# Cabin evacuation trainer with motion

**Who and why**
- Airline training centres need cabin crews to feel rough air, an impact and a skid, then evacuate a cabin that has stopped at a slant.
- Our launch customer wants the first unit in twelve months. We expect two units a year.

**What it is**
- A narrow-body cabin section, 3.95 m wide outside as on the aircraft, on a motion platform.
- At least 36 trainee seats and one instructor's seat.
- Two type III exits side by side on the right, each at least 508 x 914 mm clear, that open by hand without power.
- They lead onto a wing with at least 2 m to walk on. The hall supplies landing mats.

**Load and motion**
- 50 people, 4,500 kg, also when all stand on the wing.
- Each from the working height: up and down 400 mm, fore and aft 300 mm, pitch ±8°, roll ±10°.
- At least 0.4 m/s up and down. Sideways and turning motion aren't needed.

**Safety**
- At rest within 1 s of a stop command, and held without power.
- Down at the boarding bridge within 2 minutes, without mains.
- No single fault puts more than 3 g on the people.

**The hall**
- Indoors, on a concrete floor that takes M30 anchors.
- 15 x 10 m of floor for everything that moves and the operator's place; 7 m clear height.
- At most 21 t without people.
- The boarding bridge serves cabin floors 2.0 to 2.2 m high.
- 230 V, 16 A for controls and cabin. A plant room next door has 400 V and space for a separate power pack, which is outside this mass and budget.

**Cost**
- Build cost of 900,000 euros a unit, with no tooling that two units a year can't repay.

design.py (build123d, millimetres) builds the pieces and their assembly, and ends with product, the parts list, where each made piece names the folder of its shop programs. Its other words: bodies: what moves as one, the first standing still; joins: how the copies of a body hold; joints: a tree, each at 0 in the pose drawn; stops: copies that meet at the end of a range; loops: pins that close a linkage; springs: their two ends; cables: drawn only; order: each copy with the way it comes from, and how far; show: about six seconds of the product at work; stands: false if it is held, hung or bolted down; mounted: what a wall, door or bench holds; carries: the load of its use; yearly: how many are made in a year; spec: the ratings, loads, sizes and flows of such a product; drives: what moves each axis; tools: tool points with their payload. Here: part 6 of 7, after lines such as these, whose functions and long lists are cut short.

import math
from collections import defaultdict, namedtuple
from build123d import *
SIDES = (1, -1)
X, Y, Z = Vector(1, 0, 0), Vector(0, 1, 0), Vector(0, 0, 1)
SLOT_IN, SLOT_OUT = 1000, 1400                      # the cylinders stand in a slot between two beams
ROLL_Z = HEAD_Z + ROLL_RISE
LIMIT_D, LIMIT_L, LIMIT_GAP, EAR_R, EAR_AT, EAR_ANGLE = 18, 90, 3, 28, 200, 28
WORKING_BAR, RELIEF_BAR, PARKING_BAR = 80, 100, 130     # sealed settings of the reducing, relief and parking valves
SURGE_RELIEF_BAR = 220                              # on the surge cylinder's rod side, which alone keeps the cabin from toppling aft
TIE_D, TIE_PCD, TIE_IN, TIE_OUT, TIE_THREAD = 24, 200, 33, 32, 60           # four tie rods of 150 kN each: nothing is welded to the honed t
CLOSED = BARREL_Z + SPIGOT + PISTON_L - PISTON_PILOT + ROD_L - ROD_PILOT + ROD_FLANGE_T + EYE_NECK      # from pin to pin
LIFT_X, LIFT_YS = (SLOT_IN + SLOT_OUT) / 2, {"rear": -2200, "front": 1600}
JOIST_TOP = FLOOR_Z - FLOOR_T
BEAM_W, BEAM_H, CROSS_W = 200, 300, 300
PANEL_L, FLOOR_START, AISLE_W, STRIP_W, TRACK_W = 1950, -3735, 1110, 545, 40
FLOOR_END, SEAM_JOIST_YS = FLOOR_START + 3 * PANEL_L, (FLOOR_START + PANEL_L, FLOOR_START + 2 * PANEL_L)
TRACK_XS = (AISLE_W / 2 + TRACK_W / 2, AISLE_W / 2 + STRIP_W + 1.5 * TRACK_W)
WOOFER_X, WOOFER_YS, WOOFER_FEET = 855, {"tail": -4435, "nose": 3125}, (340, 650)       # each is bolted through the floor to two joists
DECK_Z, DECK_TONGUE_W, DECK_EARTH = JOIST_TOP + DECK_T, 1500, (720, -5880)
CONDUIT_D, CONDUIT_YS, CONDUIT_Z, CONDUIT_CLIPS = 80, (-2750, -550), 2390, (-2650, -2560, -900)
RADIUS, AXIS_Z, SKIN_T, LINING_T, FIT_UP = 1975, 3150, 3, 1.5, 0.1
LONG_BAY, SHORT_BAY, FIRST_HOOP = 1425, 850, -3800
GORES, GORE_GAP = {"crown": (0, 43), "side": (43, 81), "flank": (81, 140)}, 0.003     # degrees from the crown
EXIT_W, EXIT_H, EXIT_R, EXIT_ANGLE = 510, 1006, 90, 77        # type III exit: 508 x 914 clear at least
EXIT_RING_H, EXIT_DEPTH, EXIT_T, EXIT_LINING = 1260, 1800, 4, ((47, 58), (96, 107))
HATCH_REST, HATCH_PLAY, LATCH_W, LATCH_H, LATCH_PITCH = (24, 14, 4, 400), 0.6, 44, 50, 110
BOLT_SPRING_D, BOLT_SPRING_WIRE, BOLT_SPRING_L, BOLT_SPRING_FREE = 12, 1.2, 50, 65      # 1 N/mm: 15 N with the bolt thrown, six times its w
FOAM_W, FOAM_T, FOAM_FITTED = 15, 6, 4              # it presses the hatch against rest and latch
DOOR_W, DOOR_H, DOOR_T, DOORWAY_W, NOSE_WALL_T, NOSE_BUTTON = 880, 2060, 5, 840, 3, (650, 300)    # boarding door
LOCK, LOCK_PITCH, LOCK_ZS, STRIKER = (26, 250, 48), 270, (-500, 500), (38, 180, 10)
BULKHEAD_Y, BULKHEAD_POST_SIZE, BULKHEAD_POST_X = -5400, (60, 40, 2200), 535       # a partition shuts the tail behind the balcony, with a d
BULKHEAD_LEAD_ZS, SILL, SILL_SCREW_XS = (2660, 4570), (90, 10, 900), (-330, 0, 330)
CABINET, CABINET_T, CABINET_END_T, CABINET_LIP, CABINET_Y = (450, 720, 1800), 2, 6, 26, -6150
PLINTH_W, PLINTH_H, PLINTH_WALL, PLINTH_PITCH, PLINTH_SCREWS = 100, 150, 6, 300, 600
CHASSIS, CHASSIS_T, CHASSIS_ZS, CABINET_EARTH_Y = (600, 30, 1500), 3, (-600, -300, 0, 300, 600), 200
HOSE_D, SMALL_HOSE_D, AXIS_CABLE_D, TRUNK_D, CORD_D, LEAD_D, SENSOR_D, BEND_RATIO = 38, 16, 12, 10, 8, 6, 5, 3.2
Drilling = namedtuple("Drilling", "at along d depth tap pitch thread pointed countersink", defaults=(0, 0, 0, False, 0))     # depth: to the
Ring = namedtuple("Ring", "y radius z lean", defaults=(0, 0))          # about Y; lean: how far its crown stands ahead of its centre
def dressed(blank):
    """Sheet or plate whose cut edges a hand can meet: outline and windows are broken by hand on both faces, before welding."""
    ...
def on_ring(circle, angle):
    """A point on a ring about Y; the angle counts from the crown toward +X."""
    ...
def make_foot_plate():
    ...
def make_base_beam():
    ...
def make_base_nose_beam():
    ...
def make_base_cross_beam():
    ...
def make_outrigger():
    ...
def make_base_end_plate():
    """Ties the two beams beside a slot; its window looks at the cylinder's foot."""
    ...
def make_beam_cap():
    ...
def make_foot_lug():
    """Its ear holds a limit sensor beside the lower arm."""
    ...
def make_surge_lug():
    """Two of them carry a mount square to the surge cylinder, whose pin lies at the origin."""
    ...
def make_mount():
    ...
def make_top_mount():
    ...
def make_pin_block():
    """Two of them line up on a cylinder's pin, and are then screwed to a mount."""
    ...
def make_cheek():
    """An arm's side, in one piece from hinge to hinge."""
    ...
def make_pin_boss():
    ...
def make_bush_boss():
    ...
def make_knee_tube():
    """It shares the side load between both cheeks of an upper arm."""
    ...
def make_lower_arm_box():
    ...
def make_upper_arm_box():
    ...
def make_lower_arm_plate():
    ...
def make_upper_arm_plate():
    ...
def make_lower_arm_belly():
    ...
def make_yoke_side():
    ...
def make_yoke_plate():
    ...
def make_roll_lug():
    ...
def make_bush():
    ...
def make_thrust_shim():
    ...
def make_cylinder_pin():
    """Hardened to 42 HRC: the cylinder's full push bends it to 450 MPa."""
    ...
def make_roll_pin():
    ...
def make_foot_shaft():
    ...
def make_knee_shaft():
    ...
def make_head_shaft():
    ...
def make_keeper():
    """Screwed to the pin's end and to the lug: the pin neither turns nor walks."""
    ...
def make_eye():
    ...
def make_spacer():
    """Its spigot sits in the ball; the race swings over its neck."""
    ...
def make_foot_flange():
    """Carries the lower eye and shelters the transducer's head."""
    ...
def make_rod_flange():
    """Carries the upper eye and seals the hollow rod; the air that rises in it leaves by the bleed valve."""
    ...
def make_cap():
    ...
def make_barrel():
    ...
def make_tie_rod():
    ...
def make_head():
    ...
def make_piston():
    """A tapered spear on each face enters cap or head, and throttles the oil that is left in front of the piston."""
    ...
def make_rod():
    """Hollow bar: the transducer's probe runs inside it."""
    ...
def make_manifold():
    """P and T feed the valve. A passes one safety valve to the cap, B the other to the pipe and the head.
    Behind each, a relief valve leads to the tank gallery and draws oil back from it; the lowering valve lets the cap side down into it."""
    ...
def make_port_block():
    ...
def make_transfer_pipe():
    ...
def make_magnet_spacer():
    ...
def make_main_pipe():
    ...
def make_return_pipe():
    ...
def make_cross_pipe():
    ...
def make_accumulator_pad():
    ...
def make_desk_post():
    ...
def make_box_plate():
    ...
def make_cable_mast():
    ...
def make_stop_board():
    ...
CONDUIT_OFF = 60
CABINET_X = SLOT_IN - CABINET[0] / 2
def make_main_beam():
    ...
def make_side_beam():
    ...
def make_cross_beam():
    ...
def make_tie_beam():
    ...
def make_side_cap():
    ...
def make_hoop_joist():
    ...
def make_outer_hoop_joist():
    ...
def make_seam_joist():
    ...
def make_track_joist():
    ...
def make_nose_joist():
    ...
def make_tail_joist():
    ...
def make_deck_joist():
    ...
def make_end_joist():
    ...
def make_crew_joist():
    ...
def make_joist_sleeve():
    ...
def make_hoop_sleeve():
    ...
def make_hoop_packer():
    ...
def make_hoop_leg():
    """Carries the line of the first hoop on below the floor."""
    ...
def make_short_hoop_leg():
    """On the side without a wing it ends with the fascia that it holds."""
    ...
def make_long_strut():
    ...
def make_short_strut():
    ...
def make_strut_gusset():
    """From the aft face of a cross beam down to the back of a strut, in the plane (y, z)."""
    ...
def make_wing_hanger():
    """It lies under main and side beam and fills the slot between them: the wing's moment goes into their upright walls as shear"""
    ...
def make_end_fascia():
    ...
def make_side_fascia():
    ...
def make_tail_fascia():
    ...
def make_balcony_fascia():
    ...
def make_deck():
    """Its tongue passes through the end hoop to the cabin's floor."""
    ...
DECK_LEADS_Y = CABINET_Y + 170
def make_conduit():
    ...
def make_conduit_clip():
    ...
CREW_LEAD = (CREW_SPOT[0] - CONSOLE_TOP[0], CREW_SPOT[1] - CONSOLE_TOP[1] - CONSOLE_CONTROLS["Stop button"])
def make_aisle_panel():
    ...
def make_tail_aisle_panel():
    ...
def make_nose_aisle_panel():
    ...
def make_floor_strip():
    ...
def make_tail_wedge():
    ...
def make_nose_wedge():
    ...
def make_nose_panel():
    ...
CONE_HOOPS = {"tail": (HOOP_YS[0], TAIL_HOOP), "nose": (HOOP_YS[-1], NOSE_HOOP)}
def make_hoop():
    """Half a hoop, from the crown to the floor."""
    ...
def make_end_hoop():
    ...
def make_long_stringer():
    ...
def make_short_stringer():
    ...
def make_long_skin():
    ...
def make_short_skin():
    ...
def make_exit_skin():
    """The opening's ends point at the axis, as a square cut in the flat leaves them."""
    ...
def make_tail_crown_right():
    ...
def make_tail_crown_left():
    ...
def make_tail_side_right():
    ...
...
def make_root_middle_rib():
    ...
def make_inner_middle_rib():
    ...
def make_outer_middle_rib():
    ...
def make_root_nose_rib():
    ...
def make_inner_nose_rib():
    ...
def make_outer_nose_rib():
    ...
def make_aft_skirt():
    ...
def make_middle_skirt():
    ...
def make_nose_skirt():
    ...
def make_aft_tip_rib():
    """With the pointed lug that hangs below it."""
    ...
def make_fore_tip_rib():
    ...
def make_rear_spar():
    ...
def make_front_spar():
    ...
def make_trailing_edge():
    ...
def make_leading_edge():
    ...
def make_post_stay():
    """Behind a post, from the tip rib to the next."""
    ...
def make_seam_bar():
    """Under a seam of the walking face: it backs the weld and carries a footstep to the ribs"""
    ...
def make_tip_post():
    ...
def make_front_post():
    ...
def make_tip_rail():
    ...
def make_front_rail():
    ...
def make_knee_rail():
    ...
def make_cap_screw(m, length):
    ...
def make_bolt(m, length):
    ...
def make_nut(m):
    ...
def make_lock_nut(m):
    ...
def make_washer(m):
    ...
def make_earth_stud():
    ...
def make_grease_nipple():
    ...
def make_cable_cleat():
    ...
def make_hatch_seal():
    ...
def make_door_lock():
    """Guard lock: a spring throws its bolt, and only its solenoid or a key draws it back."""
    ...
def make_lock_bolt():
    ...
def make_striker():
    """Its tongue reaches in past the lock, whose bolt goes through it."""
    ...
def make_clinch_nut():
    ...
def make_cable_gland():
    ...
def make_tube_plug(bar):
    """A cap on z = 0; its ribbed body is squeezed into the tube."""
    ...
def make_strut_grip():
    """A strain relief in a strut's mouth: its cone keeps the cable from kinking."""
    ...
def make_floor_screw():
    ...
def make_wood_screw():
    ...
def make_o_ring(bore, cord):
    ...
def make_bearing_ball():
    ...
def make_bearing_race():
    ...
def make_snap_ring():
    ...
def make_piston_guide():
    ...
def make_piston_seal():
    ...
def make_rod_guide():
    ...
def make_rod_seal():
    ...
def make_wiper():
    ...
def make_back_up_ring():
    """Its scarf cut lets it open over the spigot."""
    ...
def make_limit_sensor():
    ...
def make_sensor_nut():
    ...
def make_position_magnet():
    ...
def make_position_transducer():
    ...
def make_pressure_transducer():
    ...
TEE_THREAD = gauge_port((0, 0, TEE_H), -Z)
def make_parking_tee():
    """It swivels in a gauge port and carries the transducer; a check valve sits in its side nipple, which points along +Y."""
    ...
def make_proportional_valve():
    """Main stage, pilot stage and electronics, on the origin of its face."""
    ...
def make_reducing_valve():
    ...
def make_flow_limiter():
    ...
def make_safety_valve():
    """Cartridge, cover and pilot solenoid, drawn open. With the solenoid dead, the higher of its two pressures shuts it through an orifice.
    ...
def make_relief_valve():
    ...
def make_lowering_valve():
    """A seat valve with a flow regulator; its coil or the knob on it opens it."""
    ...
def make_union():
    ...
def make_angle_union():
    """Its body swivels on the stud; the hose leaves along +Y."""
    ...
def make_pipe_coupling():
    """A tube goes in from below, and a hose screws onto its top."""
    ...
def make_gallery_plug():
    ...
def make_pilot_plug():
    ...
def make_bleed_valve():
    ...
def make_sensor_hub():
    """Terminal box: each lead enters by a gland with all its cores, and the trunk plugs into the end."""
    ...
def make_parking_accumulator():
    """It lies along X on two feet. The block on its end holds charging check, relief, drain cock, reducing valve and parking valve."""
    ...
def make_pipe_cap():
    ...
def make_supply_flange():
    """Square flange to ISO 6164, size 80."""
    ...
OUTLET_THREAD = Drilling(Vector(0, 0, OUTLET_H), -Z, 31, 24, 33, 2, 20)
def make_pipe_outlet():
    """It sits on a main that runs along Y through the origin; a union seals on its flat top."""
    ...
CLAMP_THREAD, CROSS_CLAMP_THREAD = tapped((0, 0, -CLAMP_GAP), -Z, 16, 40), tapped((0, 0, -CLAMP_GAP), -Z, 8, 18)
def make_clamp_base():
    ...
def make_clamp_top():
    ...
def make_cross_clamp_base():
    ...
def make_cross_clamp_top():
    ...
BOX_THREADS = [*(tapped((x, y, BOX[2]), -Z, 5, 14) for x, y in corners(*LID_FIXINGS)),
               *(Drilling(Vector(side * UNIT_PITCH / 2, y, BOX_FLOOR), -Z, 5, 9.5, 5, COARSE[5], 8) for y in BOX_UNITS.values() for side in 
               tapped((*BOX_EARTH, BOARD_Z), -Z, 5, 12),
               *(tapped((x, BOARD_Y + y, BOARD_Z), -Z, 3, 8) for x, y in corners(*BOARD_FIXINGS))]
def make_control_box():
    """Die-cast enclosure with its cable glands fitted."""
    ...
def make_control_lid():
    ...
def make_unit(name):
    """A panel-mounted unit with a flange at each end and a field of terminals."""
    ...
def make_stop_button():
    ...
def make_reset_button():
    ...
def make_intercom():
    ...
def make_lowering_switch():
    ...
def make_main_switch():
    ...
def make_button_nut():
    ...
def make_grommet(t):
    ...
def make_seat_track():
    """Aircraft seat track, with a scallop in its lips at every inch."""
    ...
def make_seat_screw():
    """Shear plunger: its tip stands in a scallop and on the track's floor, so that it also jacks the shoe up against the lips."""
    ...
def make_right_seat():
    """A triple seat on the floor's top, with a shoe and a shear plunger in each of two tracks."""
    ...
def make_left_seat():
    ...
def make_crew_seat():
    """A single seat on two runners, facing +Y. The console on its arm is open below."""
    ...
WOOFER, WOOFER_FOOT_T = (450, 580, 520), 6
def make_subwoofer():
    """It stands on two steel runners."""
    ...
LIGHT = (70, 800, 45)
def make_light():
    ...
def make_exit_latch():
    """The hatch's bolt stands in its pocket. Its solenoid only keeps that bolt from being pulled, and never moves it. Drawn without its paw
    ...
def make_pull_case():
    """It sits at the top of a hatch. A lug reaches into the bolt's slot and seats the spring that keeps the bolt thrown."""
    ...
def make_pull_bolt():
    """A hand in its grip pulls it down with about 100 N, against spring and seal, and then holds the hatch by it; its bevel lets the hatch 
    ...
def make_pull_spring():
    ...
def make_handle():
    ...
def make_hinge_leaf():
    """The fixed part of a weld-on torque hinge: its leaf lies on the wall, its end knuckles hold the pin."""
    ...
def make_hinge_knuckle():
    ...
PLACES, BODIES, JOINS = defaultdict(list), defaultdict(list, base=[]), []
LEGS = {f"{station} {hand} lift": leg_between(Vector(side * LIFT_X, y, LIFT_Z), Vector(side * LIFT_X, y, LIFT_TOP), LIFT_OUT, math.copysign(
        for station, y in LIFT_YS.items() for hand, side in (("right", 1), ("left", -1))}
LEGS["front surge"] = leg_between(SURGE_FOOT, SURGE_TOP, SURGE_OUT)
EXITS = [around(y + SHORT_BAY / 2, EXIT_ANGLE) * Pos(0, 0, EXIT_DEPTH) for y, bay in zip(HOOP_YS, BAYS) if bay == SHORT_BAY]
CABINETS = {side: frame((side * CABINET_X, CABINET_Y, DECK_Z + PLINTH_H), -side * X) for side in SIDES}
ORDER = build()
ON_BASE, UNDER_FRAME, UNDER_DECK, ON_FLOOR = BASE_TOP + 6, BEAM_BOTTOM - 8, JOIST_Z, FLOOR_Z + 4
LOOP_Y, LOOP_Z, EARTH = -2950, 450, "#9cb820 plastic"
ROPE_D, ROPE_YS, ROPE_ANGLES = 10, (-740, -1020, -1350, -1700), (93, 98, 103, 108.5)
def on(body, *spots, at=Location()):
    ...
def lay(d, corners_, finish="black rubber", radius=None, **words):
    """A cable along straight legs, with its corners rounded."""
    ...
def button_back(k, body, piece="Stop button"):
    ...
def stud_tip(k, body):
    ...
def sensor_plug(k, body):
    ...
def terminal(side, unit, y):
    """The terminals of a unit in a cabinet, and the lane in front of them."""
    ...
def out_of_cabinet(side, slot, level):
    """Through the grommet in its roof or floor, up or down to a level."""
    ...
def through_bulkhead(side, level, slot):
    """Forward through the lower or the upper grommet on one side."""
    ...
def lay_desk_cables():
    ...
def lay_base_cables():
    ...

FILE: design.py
def lay_cabin_cables():
    for side, d, y, first, second in ((1, CORD_D, 20, "Breaker strip", "Power supply"), (1, LEAD_D, 50, "Fuse strip", "Cabin controller"),
                                      (-1, CORD_D, -20, "Breaker strip", "Power supply"), (-1, CORD_D, -50, "Breaker strip", "Amplifier"),
                                      *((side, CORD_D, y, *pair) for side in SIDES for y, pair in ((-5, ("Power supply", "Backup supply")), (-30, ("Backup supply", "Fuse strip"))))):
        lay(d, terminal(side, first, y) + terminal(side, second, y)[::-1])
    for d, slot, right, left in ((TRUNK_D, 3, "Breaker strip", "Breaker strip"), (LEAD_D, 7, "Cabin controller", "Amplifier")):
        lay(d, terminal(1, right, -45) + out_of_cabinet(1, slot, UNDER_DECK) + (terminal(-1, left, 10) + out_of_cabinet(-1, slot, UNDER_DECK))[::-1])
    lay(LEAD_D, terminal(1, "Cabin controller", 80) + button_back(4, "cabin")[::-1])
    crew = button_back(1, "cabin")[:1] + on("cabin", (*CREW_LEAD, UNDER_FRAME), (CABINET_X - 20, CREW_LEAD[1] + 100, UNDER_FRAME))
    lay(CORD_D, terminal(1, "Cabin controller", 65) + out_of_cabinet(1, 4, UNDER_FRAME) + crew[::-1])
    lay(LEAD_D, button_back(1, "cabin", "Intercom") + button_back(1, "cabin")[::-1])
    roll = sensor_plug(2, "cabin")
    run = on("cabin", (CABINET_X + 20, roll[1][1].Y, UNDER_FRAME))
    lay(SENSOR_D, terminal(1, "Cabin controller", -55) + out_of_cabinet(1, 8, UNDER_FRAME) + run + roll[::-1], "yellow plastic")
    nose, out = button_back(2, "cabin")[::-1], out_of_cabinet(1, 0, UNDER_FRAME)
    x, y, _ = nose[0][1]
    lay(LEAD_D, terminal(1, "Cabin controller", -20) + out + on("cabin", (CABINET_X, y - 400, UNDER_FRAME), (x, y, UNDER_FRAME)) + nose)

    locks = [on("cabin", *((y, side * 100, LOCK[2] / 2) for y in (-50, -LOCK[0] / 2)), at=at) for at in PLACES["Door lock"] for side in (-1, 1)]
    y, z = locks[0][0][1].Y, locks[0][0][1].Z
    run = on("cabin", (CABINET_X, y - 420, UNDER_FRAME), (-500, y, UNDER_FRAME), (-500, y, z))
    lay(LEAD_D, terminal(1, "Cabin controller", -35) + out_of_cabinet(1, 2, UNDER_FRAME) + run + locks[0])
    lay(LEAD_D, locks[1][::-1] + locks[2])
    for k, side in enumerate(SIDES):
        chassis, cover, z = stud_tip(2 * k + 1, "cabin"), stud_tip(2 * k + 2, "cabin"), CABINET[2] / 2 + CHASSIS_ZS[0]
        lay(SENSOR_D, terminal(side, "Breaker strip", 80) + on("cabin", (40, CABINET_EARTH_Y, z), at=CABINETS[side]) + [chassis], EARTH)
        lay(SENSOR_D, [chassis] + on("cabin", *((x, CABINET_EARTH_Y, z - 200) for x in (-100, 150)), at=CABINETS[side]) + [cover], EARTH)
    lay(SENSOR_D, terminal(1, "Breaker strip", 60) + out_of_cabinet(1, 6, UNDER_DECK) + on("cabin", (*DECK_EARTH, UNDER_DECK), (*DECK_EARTH, JOIST_TOP - 5)), EARTH)

    overhead, button, lock = BULKHEAD_LEAD_ZS[1], button_back(3, "cabin")[::-1], locks[-1]
    lay(LEAD_D, terminal(1, "Cabin controller", 30) + out_of_cabinet(1, 6, overhead - 20) + on("cabin", (button[0][1].X, button[0][1].Y, overhead - 20)) + button)
    down = on("cabin", (500, BULKHEAD_Y + 100, overhead), (500, BULKHEAD_Y + 100, lock[0][1].Z))
    lay(LEAD_D, terminal(1, "Cabin controller", 40) + out_of_cabinet(1, 5, overhead) + through_bulkhead(1, 1, 1) + down + lock)
    lay(LEAD_D, locks[-2][::-1] + locks[-3])
    for k, at in enumerate(PLACES["Exit latch"]):
        latch = on("cabin", (0, 0, 110 + 15 * k), (0, 0, LATCH_H), at=at)
        x, _, z = latch[0][1]
        lay(LEAD_D, terminal(1, "Cabin controller", 15 * k) + out_of_cabinet(1, 3 - 2 * k, overhead) + through_bulkhead(1, 1, 2 * k) + on("cabin", (x, FIRST_HOOP - 300, z)) + latch)
    plugs = [on("cabin", *((0, end * LIGHT[1] / 2, LIGHT[2] / 2) for end in SIDES), at=at) for at in PLACES["Light"]]
    chain = terminal(-1, "Fuse strip", 40) + out_of_cabinet(-1, 1, overhead) + through_bulkhead(-1, 1, 0) + on("cabin", (0, FIRST_HOOP - 300, plugs[0][0][1].Z))
    for aft, fore in plugs[:-1]:
        lay(LEAD_D, chain + [aft], "white plastic")
        chain = [fore]
    _, y, z = plugs[-1][0][1]
    lay(LEAD_D, terminal(-1, "Fuse strip", 60) + out_of_cabinet(-1, 4, z) + on("cabin", (-CABINET_X, y, z)) + [min(plugs[-1], key=lambda plug: plug[1].X)], "white plastic")

    low, wall_x, beside, (tail, nose) = DECK_Z + PLINTH_H / 2, TRACK_XS[1] + STRIP_W - 10, WOOFER_X + WOOFER[0] / 2, WOOFER_YS.values()
    ways = ([(WOOFER_X, BULKHEAD_Y + 400, low), (WOOFER_X, tail - WOOFER[1] / 2, low)],
            [(1250, tail - 400, ON_FLOOR), (wall_x, FLOOR_START, ON_FLOOR), (wall_x, FLOOR_END, ON_FLOOR), (beside + 175, nose, low), (beside, nose, low)])
    for side, slots in ((-1, (1, 2)), (1, (4, 5))):
        for k, (slot, way) in enumerate(zip(slots, ways)):
            out = out_of_cabinet(-1, slot, low if side < 0 else UNDER_DECK + 20)
            over = on("cabin", *((CABINET_X + 20, DECK_LEADS_Y + 40 * slot - 180, z) for z in (UNDER_DECK + 20, low))) * (side > 0)
            lay(LEAD_D, terminal(-1, "Amplifier", 15 + 12 * slot) + out + over + through_bulkhead(side, 0, k) + on("cabin", *((side * x, y, z) for x, y, z in way)))


def lay_escape_rope():
    """The one line that shows outside: from the sill of the aft exit, over the skin, to a clip on the floor frame."""
    sill = [Vector(EXIT_H / 2 - 20, 100 - EXIT_W / 2, z) for z in (-EXIT_T - FOAM_FITTED, LINTEL_H + 45)]
    over_skin = [on_ring(Ring(y, RADIUS + ROPE_D, AXIS_Z), angle) for y, angle in zip(ROPE_YS, ROPE_ANGLES)]
    clip = (SLOT_OUT + BEAM_W + CONDUIT_OFF + CONDUIT_D / 2 + 18, CONDUIT_CLIPS[1] - 4, CONDUIT_Z)
    lay(ROPE_D, on("cabin", *sill, at=EXITS[0]) + on("cabin", *over_skin, Vector(clip) + X * 60, clip), "light grey plastic")


lay_desk_cables()
lay_base_cables()
lay_cabin_cables()
lay_escape_rope()


def pose(heave=0, surge=0, pitch=0, roll=0):
    """The five strokes that bring the cabin into a pose."""
    centre = Pos(0, sum(LIFT_YS.values()) / 2, ROLL_Z)
    cabin = Pos(0, surge, heave) * centre * Rot(pitch, 0, 0) * Rot(0, roll, 0) * centre.inverse()
    return {name: round(((cabin * Pos(leg.top)).position - leg.foot).length - CLOSED - leg.out, 2) for name, leg in LEGS.items()}


def copies(piece, name):
    return [place * piece for place in PLACES[name]]


if __name__ == "__main__":
    assembly = Compound(children=[
        *copies(make_foot_plate(), "Foot plate"),  # Foot plate
        *copies(make_base_beam(), "Base beam"),  # Base beam
        *copies(make_base_nose_beam(), "Base nose beam"),  # Base nose beam
        *copies(make_base_cross_beam(), "Base cross beam"),  # Base cross beam
        *copies(make_outrigger(), "Outrigger"),  # Outrigger
        *copies(make_base_end_plate(), "Base end plate"),  # Base end plate
        *copies(make_beam_cap(), "Beam cap"),  # Beam cap
        *copies(dressed(make_box_plate()), "Box plate"),  # Box plate
        *copies(make_accumulator_pad(), "Accumulator pad"),  # Accumulator pad
        *copies(make_desk_post(), "Desk post"),  # Desk post
        *copies(make_mount(), "Mount"),  # Mount
        *copies(make_top_mount(), "Top mount"),  # Top mount
        *copies(make_pin_block(), "Pin block"),  # Pin block
        *copies(make_foot_lug(), "Foot lug"),  # Foot lug
        *copies(make_surge_lug(), "Surge lug"),  # Surge lug
        *copies(make_cheek(), "Cheek"),  # Cheek
        *copies(make_pin_boss(), "Pin boss"),  # Pin boss
        *copies(make_bush_boss(), "Bush boss"),  # Bush boss
        *copies(make_knee_tube(), "Knee tube"),  # Knee tube
        *copies(make_lower_arm_box(), "Lower arm box"),  # Lower arm box
        *copies(make_upper_arm_box(), "Upper arm box"),  # Upper arm box
        *copies(make_lower_arm_plate(), "Lower arm plate"),  # Lower arm plate
        *copies(make_upper_arm_plate(), "Upper arm plate"),  # Upper arm plate
        *copies(make_lower_arm_belly(), "Lower arm belly"),  # Lower arm belly
        *copies(make_yoke_side(), "Yoke side"),  # Yoke side
        *copies(make_yoke_plate(), "Yoke plate"),  # Yoke plate
        *copies(make_roll_lug(), "Roll lug"),  # Roll lug
        *copies(make_eye(), "Eye"),  # Eye
        *copies(make_cap(), "Cap"),  # Cap
        *copies(make_barrel(), "Barrel"),  # Barrel
        *copies(make_tie_rod(), "Tie rod"),  # Tie rod
        *copies(make_return_pipe(), "Return pipe"),  # Return pipe
        *copies(make_cross_pipe(), "Cross pipe"),  # Cross pipe
        *copies(make_main_pipe(), "Main pipe"),  # Main pipe
        *copies(make_main_beam(), "Main beam"),  # Main beam
        *copies(make_side_beam(), "Side beam"),  # Side beam
        *copies(make_cross_beam(), "Cross beam"),  # Cross beam
        *copies(make_tie_beam(), "Tie beam"),  # Tie beam
        *copies(make_side_cap(), "Side cap"),  # Side cap
        *copies(make_hoop_joist(), "Hoop joist"),  # Hoop joist
        *copies(make_outer_hoop_joist(), "Outer hoop joist"),  # Outer hoop joist
        *copies(make_seam_joist(), "Seam joist"),  # Seam joist
        *copies(make_track_joist(), "Track joist"),  # Track joist
        *copies(make_nose_joist(), "Nose joist"),  # Nose joist
        *copies(make_tail_joist(), "Tail joist"),  # Tail joist
        *copies(make_deck_joist(), "Deck joist"),  # Deck joist
        *copies(make_end_joist(), "End joist"),  # End joist
        *copies(make_crew_joist(), "Crew joist"),  # Crew joist
        *copies(make_joist_sleeve(), "Joist sleeve"),  # Joist sleeve
        *copies(make_wing_hanger(), "Wing hanger"),  # Wing hanger
        *copies(make_keeper(), "Keeper"),  # Keeper
        *copies(make_transfer_pipe(), "Transfer pipe"),  # Transfer pipe
        *copies(make_head(), "Head"),  # Head
        *copies(make_manifold(), "Manifold"),  # Manifold
        *copies(make_port_block(), "Port block"),  # Port block
        *copies(make_cylinder_pin(), "Cylinder pin"),  # Cylinder pin
        *copies(make_roll_pin(), "Roll pin"),  # Roll pin
        *copies(make_spacer(), "Spacer"),  # Spacer
        *copies(make_rod_flange(), "Rod flange"),  # Rod flange
        *copies(make_foot_flange(), "Foot flange"),  # Foot flange
        *copies(make_piston(), "Piston"),  # Piston
        *copies(make_rod(), "Rod"),  # Rod
        *copies(make_foot_shaft(), "Foot shaft"),  # Foot shaft
        *copies(make_knee_shaft(), "Knee shaft"),  # Knee shaft
        *copies(make_head_shaft(), "Head shaft"),  # Head shaft
        *copies(make_bush(), "Bush"),  # Bush
        *copies(make_thrust_shim(), "Thrust shim"),  # Thrust shim
        *copies(make_hoop_packer(), "Hoop packer"),  # Hoop packer
        *copies(dressed(make_end_fascia()), "End fascia"),  # End fascia
        *copies(dressed(make_side_fascia()), "Side fascia"),  # Side fascia
        *copies(dressed(make_tail_fascia()), "Tail fascia"),  # Tail fascia
        *copies(dressed(make_deck()), "Deck"),  # Deck
        *copies(make_balcony_fascia(), "Balcony fascia"),  # Balcony fascia
        *copies(make_plinth(), "Plinth"),  # Plinth
        *copies(make_cable_mast(), "Cable mast"),  # Cable mast
        *copies(dressed(make_cabinet_floor()), "Cabinet floor"),  # Cabinet floor
        *copies(dressed(make_cabinet_roof()), "Cabinet roof"),  # Cabinet roof
        *copies(make_hoop_leg(), "Hoop leg"),  # Hoop leg
        *copies(make_short_hoop_leg(), "Short hoop leg"),  # Short hoop leg
        *copies(make_long_strut(), "Long strut"),  # Long strut
        *copies(make_short_strut(), "Short strut"),  # Short strut
        *copies(make_strut_gusset(), "Strut gusset"),  # Strut gusset
        *copies(make_conduit(), "Conduit"),  # Conduit
        *copies(make_conduit_clip(), "Conduit clip"),  # Conduit clip
        *copies(make_balcony_post(), "Balcony post"),  # Balcony post
        *copies(make_balcony_bar(), "Balcony bar"),  # Balcony bar
        *copies(make_return_bar(), "Return bar"),  # Return bar
        *copies(dressed(make_toe_board()), "Toe board"),  # Toe board
        *copies(make_cabinet_wall(), "Cabinet wall"),  # Cabinet wall
        *copies(make_panel_wall(), "Panel wall"),  # Panel wall
        *copies(make_button_wall(), "Button wall"),  # Button wall
        *copies(dressed(make_cabinet_back()), "Cabinet back"),  # Cabinet back
        *copies(make_chassis(), "Chassis"),  # Chassis
        *copies(dressed(make_cabinet_cover()), "Cabinet cover"),  # Cabinet cover
        *copies(make_aisle_panel(), "Aisle panel"),  # Aisle panel
        *copies(make_tail_aisle_panel(), "Tail aisle panel"),  # Tail aisle panel
        *copies(make_nose_aisle_panel(), "Nose aisle panel"),  # Nose aisle panel
        *copies(make_floor_strip(), "Floor strip"),  # Floor strip
        *copies(make_tail_wedge(), "Tail wedge"),  # Tail wedge
        *copies(make_nose_wedge(), "Nose wedge"),  # Nose wedge
        *copies(make_nose_panel(), "Nose panel"),  # Nose panel
        *copies(make_hoop(), "Hoop"),  # Hoop
        *copies(make_end_hoop(), "End hoop"),  # End hoop
        *copies(make_hoop_sleeve(), "Hoop sleeve"),  # Hoop sleeve
        *copies(make_long_stringer(), "Long stringer"),  # Long stringer
        *copies(make_short_stringer(), "Short stringer"),  # Short stringer
        *copies(make_end_bar(), "End bar"),  # End bar
        *copies(make_hatch_rest(), "Hatch rest"),  # Hatch rest
        *copies(make_roof_tube(), "Roof tube"),  # Roof tube
        *copies(make_tube_band(), "Tube band"),  # Tube band
        *copies(make_elbow(), "Elbow"),  # Elbow
        *copies(make_tip_rail(), "Tip rail"),  # Tip rail
        *copies(make_front_rail(), "Front rail"),  # Front rail
        *copies(make_knee_rail(), "Knee rail"),  # Knee rail
        *copies(dressed(make_long_skin()), "Long skin"),  # Long skin
        *copies(dressed(make_short_skin()), "Short skin"),  # Short skin
        *copies(dressed(make_exit_skin()), "Exit skin"),  # Exit skin

        *copies(make_tail_crown_right(), "Tail crown right"),  # Tail crown right
        *copies(make_tail_crown_left(), "Tail crown left"),  # Tail crown left
        *copies(make_tail_side_right(), "Tail side right"),  # Tail side right
        *copies(make_tail_side_left(), "Tail side left"),  # Tail side left
        *copies(make_tail_flank_right(), "Tail flank right"),  # Tail flank right
        *copies(make_tail_flank_left(), "Tail flank left"),  # Tail flank left
        *copies(make_nose_crown_right(), "Nose crown right"),  # Nose crown right
        *copies(make_nose_crown_left(), "Nose crown left"),  # Nose crown left
        *copies(make_nose_side_right(), "Nose side right"),  # Nose side right
        *copies(make_nose_side_left(), "Nose side left"),  # Nose side left
        *copies(make_nose_flank_right(), "Nose flank right"),  # Nose flank right
        *copies(make_nose_flank_left(), "Nose flank left"),  # Nose flank left
        *copies(dressed(make_long_lining()), "Long lining"),  # Long lining
        *copies(dressed(make_short_lining()), "Short lining"),  # Short lining
        *copies(dressed(make_exit_lining()), "Exit lining"),  # Exit lining
        *copies(make_tail_crown_lining_right(), "Tail crown lining right"),  # Tail crown lining right
        *copies(make_tail_crown_lining_left(), "Tail crown lining left"),  # Tail crown lining left
        *copies(make_tail_side_lining_right(), "Tail side lining right"),  # Tail side lining right
        *copies(make_tail_side_lining_left(), "Tail side lining left"),  # Tail side lining left
        *copies(make_tail_flank_lining_right(), "Tail flank lining right"),  # Tail flank lining right
        *copies(make_tail_flank_lining_left(), "Tail flank lining left"),  # Tail flank lining left
        *copies(make_nose_crown_lining_right(), "Nose crown lining right"),  # Nose crown lining right
        *copies(make_nose_crown_lining_left(), "Nose crown lining left"),  # Nose crown lining left
        *copies(make_nose_side_lining_right(), "Nose side lining right"),  # Nose side lining right
        *copies(make_nose_side_lining_left(), "Nose side lining left"),  # Nose side lining left
        *copies(make_nose_flank_lining_right(), "Nose flank lining right"),  # Nose flank lining right
        *copies(make_nose_flank_lining_left(), "Nose flank lining left"),  # Nose flank lining left
        *copies(dressed(make_rack_end()), "Rack end"),  # Rack end
        *copies(make_long_rack(), "Long rack"),  # Long rack
        *copies(make_short_rack(), "Short rack"),  # Short rack
        *copies(dressed(make_hinge_wall()), "Hinge wall"),  # Hinge wall
        *copies(dressed(make_button_nose_wall()), "Button nose wall"),  # Button nose wall
        *copies(dressed(make_door()), "Door"),  # Door
        *copies(dressed(make_door()), "Tail door"),  # Tail door
        *copies(dressed(make_bulkhead()), "Bulkhead"),  # Bulkhead
        *copies(dressed(make_button_bulkhead()), "Button bulkhead"),  # Button bulkhead
        *copies(make_bulkhead_post(), "Bulkhead post"),  # Bulkhead post
        *copies(make_door_head(), "Door head"),  # Door head
        *copies(make_door_sill(), "Door sill"),  # Door sill
        *copies(make_saddle(), "Saddle"),  # Saddle
        *copies(make_tube_cap(), "Tube cap"),  # Tube cap
        *copies(make_trailing_skin(), "Trailing skin"),  # Trailing skin
        *copies(make_ramp_skin(), "Ramp skin"),  # Ramp skin
        *copies(make_crest_skin(), "Crest skin"),  # Crest skin
        *copies(make_leading_skin(), "Leading skin"),  # Leading skin
        *copies(dressed(make_leading_edge()), "Leading edge"),  # Leading edge
        *copies(dressed(make_exit_ring()), "Exit ring"),  # Exit ring
        *copies(make_jamb(), "Jamb"),  # Jamb
        *copies(make_lintel(), "Lintel"),  # Lintel
        *copies(dressed(make_aft_tip_rib()), "Aft tip rib"),  # Aft tip rib
        *copies(dressed(make_fore_tip_rib()), "Fore tip rib"),  # Fore tip rib
        *copies(dressed(make_trailing_edge()), "Trailing edge"),  # Trailing edge
        *copies(dressed(make_end_panel()), "End panel"),  # End panel
        *copies(dressed(make_hatch()), "Hatch"),  # Hatch
        *copies(make_hatch_rib(), "Hatch rib"),  # Hatch rib
        *copies(make_hatch_skin(), "Hatch skin"),  # Hatch skin
        *copies(make_root_aft_rib(), "Root aft rib"),  # Root aft rib
        *copies(make_inner_aft_rib(), "Inner aft rib"),  # Inner aft rib
        *copies(make_outer_aft_rib(), "Outer aft rib"),  # Outer aft rib
        *copies(make_root_middle_rib(), "Root middle rib"),  # Root middle rib
        *copies(make_inner_middle_rib(), "Inner middle rib"),  # Inner middle rib
        *copies(make_outer_middle_rib(), "Outer middle rib"),  # Outer middle rib
        *copies(make_root_nose_rib(), "Root nose rib"),  # Root nose rib
        *copies(make_inner_nose_rib(), "Inner nose rib"),  # Inner nose rib
        *copies(make_outer_nose_rib(), "Outer nose rib"),  # Outer nose rib
        *copies(dressed(make_aft_skirt()), "Aft skirt"),  # Aft skirt
        *copies(dressed(make_middle_skirt()), "Middle skirt"),  # Middle skirt
        *copies(dressed(make_nose_skirt()), "Nose skirt"),  # Nose skirt
        *copies(dressed(make_trailing_lower_skin()), "Trailing lower skin"),  # Trailing lower skin
        *copies(dressed(make_aft_lower_skin()), "Aft lower skin"),  # Aft lower skin
        *copies(dressed(make_middle_lower_skin()), "Middle lower skin"),  # Middle lower skin
        *copies(dressed(make_fore_lower_skin()), "Fore lower skin"),  # Fore lower skin
        *copies(dressed(make_leading_lower_skin()), "Leading lower skin"),  # Leading lower skin
        *copies(make_post_stay(), "Post stay"),  # Post stay
        *copies(make_seam_bar(), "Seam bar"),  # Seam bar
        *copies(dressed(make_rear_spar()), "Rear spar"),  # Rear spar
        *copies(dressed(make_front_spar()), "Front spar"),  # Front spar
        *copies(make_tip_post(), "Tip post"),  # Tip post
        *copies(make_front_post(), "Front post"),  # Front post
        *copies(make_door_post(), "Door post"),  # Door post
        *copies(make_door_stile(), "Door stile"),  # Door stile
        *copies(make_threshold(), "Threshold"),  # Threshold
        *copies(make_magnet_spacer(), "Magnet spacer"),  # Magnet spacer
        *copies(make_stop_board(), "Stop board"),  # Stop board
        *copies(make_bearing_ball(), "Bearing ball"),  # Bearing ball
        *copies(make_bearing_race(), "Bearing race"),  # Bearing race
        *copies(make_snap_ring(), "Snap ring"),  # Snap ring
        *copies(make_piston_guide(), "Piston guide"),  # Piston guide
        *copies(make_rod_guide(), "Rod guide"),  # Rod guide
        *copies(make_piston_seal(), "Piston seal"),  # Piston seal
        *copies(make_rod_seal(), "Rod seal"),  # Rod seal
        *copies(make_wiper(), "Wiper"),  # Wiper
        *copies(make_back_up_ring(), "Back-up ring"),  # Back-up ring
        *copies(make_limit_sensor(), "Limit sensor"),  # Limit sensor
        *copies(make_sensor_nut(), "Sensor nut"),  # Sensor nut
        *copies(make_position_magnet(), "Position magnet"),  # Position magnet
        *copies(make_position_transducer(), "Position transducer"),  # Position transducer
        *copies(make_pressure_transducer(), "Pressure transducer"),  # Pressure transducer
        *copies(make_proportional_valve(), "Proportional valve"),  # Proportional valve
        *copies(make_reducing_valve(), "Reducing valve"),  # Reducing valve
        *copies(make_flow_limiter(), "Flow limiter"),  # Flow limiter
        *copies(make_safety_valve(), "Safety valve"),  # Safety valve
        *copies(make_relief_valve(), "Relief valve"),  # Relief valve
        *copies(make_relief_valve(), "Surge relief valve"),  # Surge relief valve
        *copies(make_lowering_valve(), "Lowering valve"),  # Lowering valve
        *copies(make_lowering_valve(), "Surge lowering valve"),  # Surge lowering valve
        *copies(make_parking_accumulator(), "Parking accumulator"),  # Parking accumulator
        *copies(make_parking_tee(), "Parking tee"),  # Parking tee
        *copies(make_bleed_valve(), "Bleed valve"),  # Bleed valve
        *copies(make_union(), "Union"),  # Union
        *copies(make_angle_union(), "Angle union"),  # Angle union
        *copies(make_pipe_coupling(), "Pipe coupling"),  # Pipe coupling
        *copies(make_pilot_plug(), "Pilot plug"),  # Pilot plug
        *copies(make_gallery_plug(), "Gallery plug"),  # Gallery plug
        *copies(make_sensor_hub(), "Sensor hub"),  # Sensor hub
        *copies(make_pipe_cap(), "Pipe cap"),  # Pipe cap
        *copies(make_pipe_outlet(), "Pipe outlet"),  # Pipe outlet
        *copies(make_clamp_base(), "Clamp base"),  # Clamp base
        *copies(make_clamp_top(), "Clamp top"),  # Clamp top
        *copies(make_cross_clamp_base(), "Cross clamp base"),  # Cross clamp base
        *copies(make_cross_clamp_top(), "Cross clamp top"),  # Cross clamp top
        *copies(make_supply_flange(), "Supply flange"),  # Supply flange
        *copies(make_control_box(), "Control box"),  # Control box
        *copies(make_control_lid(), "Control lid"),  # Control lid
        *copies(make_unit("Power supply"), "Power supply"),  # Power supply
        *copies(make_unit("Axis controller"), "Axis controller"),  # Axis controller
        *copies(make_unit("Cabin controller"), "Cabin controller"),  # Cabin controller
        *copies(make_unit("Amplifier"), "Amplifier"),  # Amplifier
        *copies(make_unit("Breaker strip"), "Breaker strip"),  # Breaker strip
        *copies(make_unit("Backup supply"), "Backup supply"),  # Backup supply
        *copies(make_unit("Safety relay"), "Safety relay"),  # Safety relay
        *copies(make_unit("Fuse strip"), "Fuse strip"),  # Fuse strip
        *copies(make_stop_button(), "Stop button"),  # Stop button
        *copies(make_reset_button(), "Reset button"),  # Reset button
        *copies(make_lowering_switch(), "Lowering switch"),  # Lowering switch
        *copies(make_main_switch(), "Main switch"),  # Main switch
        *copies(make_intercom(), "Intercom"),  # Intercom
        *copies(make_button_nut(), "Button nut"),  # Button nut
        *copies(make_grommet(CABINET_END_T), "Grommet"),  # Grommet
        *copies(make_grommet(NOSE_WALL_T), "Bulkhead grommet"),  # Bulkhead grommet
        *copies(make_tube_plug(KNEE_RAIL), "Rail plug"),  # Rail plug
        *copies(make_tube_plug(TIP_POST), "Post plug"),  # Post plug
        *copies(make_tube_plug(BALCONY_POST), "Balcony plug"),  # Balcony plug
        *copies(make_strut_grip(), "Strut grip"),  # Strut grip
        *copies(make_seat_track(), "Seat track"),  # Seat track
        *copies(make_right_seat(), "Right seat"),  # Right seat
        *copies(make_left_seat(), "Left seat"),  # Left seat
        *copies(make_crew_seat(), "Crew seat"),  # Crew seat
        *copies(make_subwoofer(), "Subwoofer"),  # Subwoofer
        *copies(make_light(), "Light"),  # Light
        *copies(make_exit_latch(), "Exit latch"),  # Exit latch
        *copies(make_pull_case(), "Pull case"),  # Pull case
        *copies(make_pull_bolt(), "Pull bolt"),  # Pull bolt
        *copies(make_pull_spring(), "Pull spring"),  # Pull spring
        *copies(make_hatch_seal(), "Hatch seal"),  # Hatch seal
        *copies(make_door_lock(), "Door lock"),  # Door lock
        *copies(make_lock_bolt(), "Lock bolt"),  # Lock bolt
        *copies(make_striker(), "Striker"),  # Striker
        *copies(make_grease_nipple(), "Grease nipple"),  # Grease nipple
        *copies(make_cable_cleat(), "Cable cleat"),  # Cable cleat
        *copies(make_handle(), "Handle"),  # Handle
        *copies(make_hinge_leaf(), "Hinge leaf"),  # Hinge leaf
        *copies(make_hinge_knuckle(), "Hinge knuckle"),  # Hinge knuckle
        *copies(make_bolt(12, 25), "Keeper screw, thread lock"),  # Keeper screw, thread lock
        *copies(make_bolt(12, 180), "Hoop bolt"),  # Hoop bolt
        *copies(make_bolt(20, 70), "Wing bolt"),  # Wing bolt
        *copies(make_seat_screw(), "Seat screw"),  # Seat screw
        *copies(make_clinch_nut(), "Clinch nut"),  # Clinch nut
        *copies(make_cable_gland(), "Cable gland"),  # Cable gland
        *copies(make_lock_nut(12), "Hoop nut"),  # Hoop nut
        *copies(make_lock_nut(20), "Wing nut"),  # Wing nut
        *copies(make_washer(12), "Hoop washer"),  # Hoop washer
        *copies(make_washer(20), "Wing washer"),  # Wing washer
        *copies(make_earth_stud(), "Earth stud"),  # Earth stud
        *copies(make_nut(5), "Earth nut"),  # Earth nut
        *copies(make_o_ring(79, 3), "Piston O-ring"),  # Piston O-ring
        *copies(make_o_ring(18, 3), "Rod O-ring"),  # Rod O-ring
        *copies(make_wood_screw(), "Wood screw"),  # Wood screw
        *copies(make_o_ring(116, 5), "Head O-ring"),  # Head O-ring
        *copies(make_o_ring(26, 3), "Port O-ring"),  # Port O-ring
        *copies(make_nut(TIE_D), "Tie nut"),  # Tie nut
        *copies(make_washer(TIE_D), "Tie washer"),  # Tie washer
        *copies(make_cap_screw(24, 110), "Block screw"),  # Block screw
        *copies(make_cap_screw(24, 60), "Eye screw"),  # Eye screw
        *copies(make_cap_screw(16, 100), "Clamp screw"),  # Clamp screw
        *copies(make_cap_screw(16, 80), "Piston screw, thread lock"),  # Piston screw, thread lock
        *copies(make_cap_screw(16, 50), "Rod screw"),  # Rod screw
        *copies(make_cap_screw(16, 70), "Foot screw"),  # Foot screw
        *copies(make_cap_screw(12, 50), "Cover screw"),  # Cover screw
        *copies(make_cap_screw(12, 180), "Manifold screw"),  # Manifold screw
        *copies(make_cap_screw(10, 90), "Port block screw"),  # Port block screw
        *copies(make_cap_screw(10, 160), "Valve screw"),  # Valve screw
        *copies(make_cap_screw(8, 40), "Crew screw, thread lock"),  # Crew screw, thread lock
        *copies(make_cap_screw(8, 40), "Cross clamp screw, thread lock"),  # Cross clamp screw, thread lock
        *copies(make_cap_screw(8, 40), "Woofer screw, thread lock"),  # Woofer screw, thread lock
        *copies(make_floor_screw(), "Floor screw, thread lock"),  # Floor screw, thread lock
        *copies(make_cap_screw(6, 160), "Small valve screw"),  # Small valve screw
        *copies(make_cap_screw(6, 16), "Box screw"),  # Box screw
        *copies(make_cap_screw(6, 16), "Cabinet screw, thread lock"),  # Cabinet screw, thread lock
        *copies(make_cap_screw(6, 10), "Track screw, thread lock"),  # Track screw, thread lock
        *copies(make_cap_screw(5, 16), "Long screw"),  # Long screw
        *copies(make_cap_screw(5, 10), "Short screw"),  # Short screw
        *copies(make_cap_screw(4, 20), "Magnet screw, thread lock"),  # Magnet screw, thread lock
        *copies(make_cap_screw(3, 8), "Board screw"),  # Board screw
    ])

S355, S235, SHEET, PROFILE = "structural steel S355", "mild steel S235", "aluminium 5052-H32", "aluminium 6063-T6"
WHITE, PALE, GREY, BEIGE = "#f4f2e8 paint", "#b4b8a4 paint", "#6c7064 paint", "#b4b284 paint"
BASE_PAINT, DARK, CARPET, OLIVE = "#7c8474 paint", "#26282c paint", "#3c4450 paint", "#84865c paint"


def made(material, finish, *names):
    return {name: {"folder": name.lower().replace(" ", "_"), "material": material, "finish": finish} for name in names}


def bought(name, material, finish, grams, **words):
    return {"bought": name, "material": material, "finish": finish, "grams": grams, **words}


def male(d, pitch, start, end):
    return [{"male": True, "d": d, "pitch": pitch, "from": [0, 0, start], "to": [0, 0, end]}]


def female(holes):
    return [{"male": False, "d": h.tap, "pitch": h.pitch, "from": h.at, "to": h.at + h.along * h.thread} for h in holes]


BEARING, HINGE, SEAT = "spherical plain bearing GEH 80 TXA, maintenance-free", "weld-on torque hinge 1800 with 90 degree stop", "triple passenger seat with lap belts and track clamps"
GUARD_LOCK = "guard lock 5 kN, spring to lock and solenoid to unlock, with key release and two safety contacts, 24 V 6 W"
PULL_HANDLE = f"handle module of an exit lock, with pull grip and spring-thrown bolt (compression spring {BOLT_SPRING_WIRE} x {BOLT_SPRING_D}, free length {BOLT_SPRING_FREE})"
PIECES = {
    **made(S355, BASE_PAINT, "Foot plate", "Base beam", "Base nose beam", "Base cross beam", "Outrigger", "Base end plate", "Beam cap", "Box plate", "Desk post",
           "Accumulator pad"),
    **made(S355, DARK, "Mount", "Top mount", "Pin block", "Foot lug", "Surge lug", "Cheek", "Pin boss", "Bush boss", "Lower arm box", "Upper arm box", "Lower arm plate", "Upper arm plate",
           "Lower arm belly", "Yoke side", "Yoke plate", "Roll lug", "Eye", "Cap", "Barrel", "Main pipe", "Return pipe", "Main beam", "Side beam", "Cross beam",
           "Tie beam", "Hoop joist", "Outer hoop joist", "Seam joist", "Track joist", "Nose joist", "Tail joist", "Deck joist", "End joist", "Crew joist", "Joist sleeve", "Wing hanger"),
    **made(S355, PALE, "Side cap"),
    **made(S355, "zinc steel", "Keeper", "Transfer pipe", "Hoop packer"),
    **made("spring steel", "steel", "Thrust shim"),
    **made("steel C45", DARK, "Head", "Manifold", "Port block"),
    **made("alloy steel 42CrMo4", "blackened steel", "Cylinder pin", "Roll pin", "Spacer", "Rod flange", "Foot flange", "Piston"),
    **made("alloy steel 42CrMo4", DARK, "Tie rod"),
    **made("hardened shaft steel", "chrome", "Rod", "Foot shaft", "Knee shaft", "Head shaft"),
    **made("stainless steel 304", "stainless steel", "Knee tube"),
    **made("phosphor bronze", "bronze", "Bush"),
    **made(S235, PALE, "End fascia", "Side fascia", "Tail fascia", "Deck"),
    **made(S235, GREY, "Balcony fascia"),
    **made(S235, DARK, "Plinth", "Cable mast", "Short hoop leg", "Strut gusset"),
    **made(S235, BEIGE, "Cabinet floor", "Cabinet roof"),
    **made(S235, WHITE, "Hoop leg", "Long strut", "Short strut", "Conduit", "Conduit clip", "Balcony post", "Balcony bar", "Return bar", "Toe board"),
    **made("steel DC01", BEIGE, "Cabinet wall", "Panel wall", "Button wall", "Cabinet back", "Chassis"),
    **made("steel DC01", DARK, "Cabinet cover"),
    **made("plywood", CARPET, "Aisle panel", "Tail aisle panel", "Nose aisle panel", "Floor strip", "Tail wedge", "Nose wedge", "Nose panel"),
    **made(PROFILE, WHITE, "Hoop", "End hoop", "Hoop sleeve", "Long stringer", "Short stringer", "End bar", "Door head", "Hatch rest", "Roof tube", "Tube band", "Elbow",
           "Tip rail", "Front rail", "Knee rail"),
    **made(SHEET, WHITE, "Long skin", "Short skin", "Exit skin", "Tail crown right", "Tail crown left", "Tail side right", "Tail side left", "Tail flank right",
           "Tail flank left", "Nose crown right", "Nose crown left", "Nose side right", "Nose side left", "Nose flank right", "Nose flank left", "Long lining",
           "Short lining", "Exit lining", "Rack end", "Long rack", "Short rack", "Hinge wall", "Button nose wall", "Door", "Saddle", "Tube cap", "Trailing skin",
           "Ramp skin", "Crest skin", "Leading skin", "Leading edge"),
    **made(SHEET, WHITE, *(f"{cone.title()} {gore} lining {hand}" for cone in CONE_HOOPS for gore in GORES for hand in ("right", "left"))),
    **made(SHEET, OLIVE, "Bulkhead", "Button bulkhead"),
    "Tail door": {"folder": "door", "material": SHEET, "finish": DARK},
    **made(PROFILE, PALE, "Bulkhead post"),
    **made(SHEET, PALE, "Exit ring", "Jamb", "Lintel", "Aft tip rib", "Fore tip rib", "Trailing edge"),
    **made(SHEET, DARK, "End panel", "Hatch", "Hatch rib", "Hatch skin", "Root aft rib", "Inner aft rib", "Outer aft rib", "Root middle rib", "Inner middle rib", "Outer middle rib",
           "Root nose rib", "Inner nose rib", "Outer nose rib", "Aft skirt", "Middle skirt", "Nose skirt", *LOWER_SKINS, "Post stay", "Seam bar"),
    **made("aluminium 6061-T6", DARK, "Rear spar", "Front spar"),
    **made("aluminium 6061-T6", WHITE, "Tip post", "Front post", "Door post", "Door stile", "Threshold", "Door sill"),
    **made(SHEET, "aluminium", "Magnet spacer"),
    **made("FR4", "green plastic", "Stop board"),
    **made(S355, DARK, "Cross pipe"),
    "Keeper screw, thread lock": {"bought": "ISO4017 M12x25"},
    "Hoop bolt": {"bought": "ISO4017 M12x180"},
    "Wing bolt": {"bought": "ISO4017 M20x70"},
    "Clinch nut": {"bought": "CLINCH M5"},
    "Cable gland": {"bought": "GLAND M12"},
    "Hoop nut": {"bought": "ISO7040 M12"},
    "Wing nut": {"bought": "ISO7040 M20"},
    "Hoop washer": {"bought": "ISO7089 M12"},
    "Wing washer": {"bought": "ISO7089 M20"},
    "Earth stud": {"bought": "STUD M5x16"},
    "Earth nut": {"bought": "ISO4032 M5"},
    "Piston O-ring": {"bought": "ORING 79x3"},
    "Rod O-ring": {"bought": "ORING 18x3"},
    "Wood screw": {"bought": "WOOD 6x30"},
    "Head O-ring": {"bought": "ORING 116x5"},
    "Port O-ring": {"bought": "ORING 26x3"},
    "Tie nut": {"bought": "ISO4032 M24"},
    "Tie washer": {"bought": "ISO7089 M24"},
    "Clamp screw": {"bought": "ISO4762 M16x100"},
    "Piston screw, thread lock": {"bought": "ISO4762 M16x80"},
    "Rod screw": {"bought": "ISO4762 M16x50"},
    "Cover screw": {"bought": "ISO4762 M12x50"},
    "Foot screw": {"bought": "ISO4762 M16x70"},
    "Manifold screw": {"bought": "ISO4762 M12x180"},
    "Port block screw": {"bought": "ISO4762 M10x90"},
    "Valve screw": {"bought": "ISO4762 M10x160"},
    "Crew screw, thread lock": {"bought": "ISO4762 M8x40"},
    "Cross clamp screw, thread lock": {"bought": "ISO4762 M8x40"},
    "Woofer screw, thread lock": {"bought": "ISO4762 M8x40"},
    "Floor screw, thread lock": {"bought": "ISO10642 M6x30"},
    "Box screw": {"bought": "ISO4762 M6x16"},
    "Cabinet screw, thread lock": {"bought": "ISO4762 M6x16"},
    "Track screw, thread lock": {"bought": "ISO4762 M6x10"},
    "Long screw": {"bought": "ISO4762 M5x16"},
    "Short screw": {"bought": "ISO4762 M5x10"},
    "Magnet screw, thread lock": {"bought": "ISO4762 M4x20"},
    "Board screw": {"bought": "ISO4762 M3x8"},
    "Block screw": bought("socket head cap screw ISO 4762 M24 x 110, class 12.9", "alloy steel 42CrMo4", "blackened steel", 520, threads=male(24, 3, 0, -110)),
    "Eye screw": bought("socket head cap screw ISO 4762 M24 x 60, class 12.9", "alloy steel 42CrMo4", "blackened steel", 350, threads=male(24, 3, 0, -60)),
    "Small valve screw": bought("socket head cap screw M6 x 160, class 12.9, from the bolt kit of a sandwich stack", "alloy steel 42CrMo4", "blackened steel", 38, threads=male(6, 1, -136, -160)),
    "Bearing ball": bought(BEARING, "bearing steel 100Cr6", "steel", 1900),
    "Bearing race": bought(BEARING, "bearing steel 100Cr6", "steel", 1300),
    "Snap ring": bought("snap ring for bores SB 130", "spring steel", "blackened steel", 45, flexible=True),
    "Piston guide": bought("guide band 20 x 1.5, PTFE and bronze", "PTFE", "#7a5a3a plastic", 35, flexible=True),
    "Rod guide": bought("guide band 25 x 1.5, PTFE and bronze", "PTFE", "#7a5a3a plastic", 30, flexible=True),
    "Piston seal": bought("piston seal 125 x 109.5 x 6.3, PTFE glide ring on NBR", "rubber NBR", "black rubber", 25),
    "Rod seal": bought("rod seal 80 x 95 x 6.3, PTFE step ring on NBR", "rubber NBR", "black rubber", 18),
    "Wiper": bought("wiper seal 80 x 88 x 6, NBR", "rubber NBR", "black rubber", 8),
    "Back-up ring": bought("back-up ring 116.6 x 125 x 1.5, PTFE, scarf-cut", "PTFE", "white plastic", 5, flexible=True),
    "Limit sensor": bought("fail-safe inductive sensor M18 x 1, PL e, two outputs, for series connection, 24 V 1 W", "stainless steel 304", "stainless steel", 110, threads=male(LIMIT_D, 1, 0, LIMIT_L - 20)),
    "Sensor nut": bought("lock nut M18 x 1", "stainless steel 304", "stainless steel", 8, threads=female([Drilling(Vector(), Z, LIMIT_D, 4, LIMIT_D, 1, 4)])),
    "Position magnet": bought("ring magnet 33 x 13.5 x 8 for the position transducer", "ferrite", "dark grey plastic", 14),
    "Position transducer": bought("magnetostrictive linear encoder 1100 mm, SSI, 5 um, 24 V 2 W", "stainless steel 304", "stainless steel", 900, threads=male(18, 1.5, 0, 25)),
    "Pressure transducer": bought("pressure transducer 0 to 400 bar, 4 to 20 mA, G1/4, 24 V", "stainless steel 304", "stainless steel", 110, threads=male(13.16, 1.337, 0, -12)),
    "Proportional valve": bought("proportional valve ISO 4401-07, 250 l/min at 10 bar drop, 350 bar, internal pilot and drain, 24 V 40 W", "cast iron", "#203860 paint", 10000),
    "Reducing valve": bought(f"sandwich plate ISO 4401-07 with a pressure reducing valve in P, 350 bar, 400 l/min, set to {WORKING_BAR} bar and sealed", "cast iron", "#203860 paint", 5000),
    "Flow limiter": bought("sandwich plate ISO 4401-07 with pressure-compensated meter-out regulators, 350 bar, A set to 400 and B to 235 l/min and sealed", "cast iron", "#203860 paint", 5300),
    "Parking accumulator": bought(f"piston accumulator 20 l, 350 bar, on feet, with safety block, reducing valve {PARKING_BAR} bar and seat valve 8 l/min with knob and coil 24 V 8 W", "steel", DARK, 150000),
    "Parking tee": bought("swivel tee G1/4 with a check valve in its branch, 400 bar", "steel", "zinc steel", 140, threads=male(13.16, 1.337, 0, -12) + female([TEE_THREAD])),
    "Safety valve": bought("cartridge safety valve ISO 7368 size 25, 500 l/min, with shuttle valve and pilot solenoid 24 V 8 W", "steel", "blackened steel", 3500),
    **{name: bought(f"relief cartridge M33 x 2 with make-up check, set to {bar} bar, 380 l/min", "steel", "zinc steel", 550, threads=male(33, 2, 0, -18))
       for name, bar in (("Relief valve", RELIEF_BAR), ("Surge relief valve", SURGE_RELIEF_BAR))},
    **{name: bought(f"lowering cartridge M33 x 2, seat valve with flow regulator {flow} l/min, hand knob and coil 24 V 8 W", "steel", "zinc steel", 750, threads=male(33, 2, 0, -18))
       for name, flow in (("Lowering valve", 15), ("Surge lowering valve", 8))},
    "Bleed valve": bought("bleed valve M14 x 1.5 with ED seal, 400 bar", "steel", "zinc steel", 70, threads=male(14, 1.5, 0, -11)),
    "Union": bought("cutting ring union 30 S, M33 x 2 with ED seal, ISO 9974-2", "steel", "zinc steel", 420, threads=male(33, 2, 0, -18)),
    "Angle union": bought("tall swivel elbow union 30 S, 50 high to its axis, M33 x 2 with ED seal, ISO 9974-2", "steel", "zinc steel", 940, threads=male(33, 2, 0, -18)),
    "Pipe coupling": bought("straight cutting ring coupling 30 S, ISO 8434-1, 400 bar", "steel", "zinc steel", 550),
    "Gallery plug": bought("plug M27 x 2 with ED seal, ISO 9974-4", "steel", "zinc steel", 80, threads=male(27, 2, 0, -16)),
    "Pilot plug": bought("plug M14 x 1.5 with ED seal, ISO 9974-4", "steel", "zinc steel", 20, threads=male(14, 1.5, 0, -11)),
    "Sensor hub": bought("terminal box 200 x 100 with 40 terminals, eight cable glands and a 19-pole M23 trunk connector", "PA6-GF30", "black plastic", 700),
    "Pipe cap": bought("butt-weld pipe cap 114.3 x 12.5", S355, DARK, 1600),
    "Pipe outlet": bought("weld-on outlet for pipe 114.3, M33 x 2, ISO 9974-1", S355, DARK, 600, threads=female([OUTLET_THREAD])),
    "Supply flange": bought("butt-weld square flange ISO 6164 size 80", S355, DARK, 13000),
    "Clamp base": bought("weld-on base of a twin pipe clamp 114.3", S235, DARK, 7500, threads=female([CLAMP_THREAD])),
    "Clamp top": bought("top of a twin pipe clamp 114.3", S235, "zinc steel", 6500),
    "Cross clamp base": bought("weld-on base of a twin pipe clamp 30", S235, DARK, 550, threads=female([CROSS_CLAMP_THREAD])),
    "Cross clamp top": bought("top of a twin pipe clamp 30", S235, "zinc steel", 390),
    "Control box": bought("die-cast enclosure 900 x 310 x 180 with fourteen cable glands", "aluminium A380", GREY, 13500, threads=female(BOX_THREADS)),
    "Control lid": bought("lid of the die-cast enclosure 900 x 310", "aluminium A380", GREY, 3700),
    "Power supply": bought("power supply 230 V to 24 V 20 A, 480 W", "aluminium 5052-H32", "aluminium", 1700),
    "Axis controller": bought("digital five-axis hydraulic controller with Ethernet, 24 V 20 W", "aluminium 5052-H32", "dark grey paint", 1500),
    "Cabin controller": bought("PLC for exits, door and effects, 24 V 15 W", "PC-ABS V0", "dark grey plastic", 1200),
    "Amplifier": bought("four-channel audio amplifier 230 V 1200 W", "steel", "black paint", 9000),
    "Breaker strip": bought("circuit breakers, 30 mA RCD and earth terminals 230 V 16 A", "PA6-GF30 V0", "light grey plastic", 900),
    "Backup supply": bought("DC UPS 24 V 20 A with a sealed lead battery of 7 Ah", "steel", "light grey paint", 6500),
    "Safety relay": bought("safety relay PL e, a delayed and an instant two-channel input with cross-fault detection, monitored reset, one signal and three force-guided outputs 6 A, 24 V 4 W", "PC-ABS V0", "#e8c020 plastic", 600),
    "Fuse strip": bought("four fused terminals 24 V 4 A", "PA6-GF30 V0", "light grey plastic", 250),
    "Reset button": bought("push button 22 mm, one make contact, 24 V", "PA6-GF30", "#2858b0 plastic", 40, threads=male(22, 1.5, 0, -16)),
    "Lowering switch": bought("key switch 22 mm with spring return, 24 V 4 A", "PA6-GF30", "black plastic", 70, threads=male(22, 1.5, 0, -16)),
    "Main switch": bought("lockable main switch 22 mm, two poles, 230 V 20 A", "PA6-GF30 V0", "#c0281e plastic", 120, threads=male(22, 1.5, 0, -16)),
    "Stop button": bought("emergency stop button 22 mm, two channels, with yellow collar", "PA6-GF30", "#e8c020 plastic", 70, threads=male(22, 1.5, 0, -16)),
    "Intercom": bought("hands-free intercom station for a 22 mm hole, two-wire, 24 V 2 W", "PA6-GF30", "black plastic", 180, threads=male(22, 1.5, 0, -16)),
    "Button nut": bought("lock nut M22 x 1.5", "PA6-GF30", "black plastic", 4, threads=female([Drilling(Vector(), Z, 22, 6, 22, 1.5, 6)])),
    "Grommet": bought("grommet for a 50 mm hole", "rubber EPDM", "black rubber", 10, flexible=True),
    "Bulkhead grommet": bought("grommet for a 50 mm hole in 3 mm sheet", "rubber EPDM", "black rubber", 8, flexible=True),
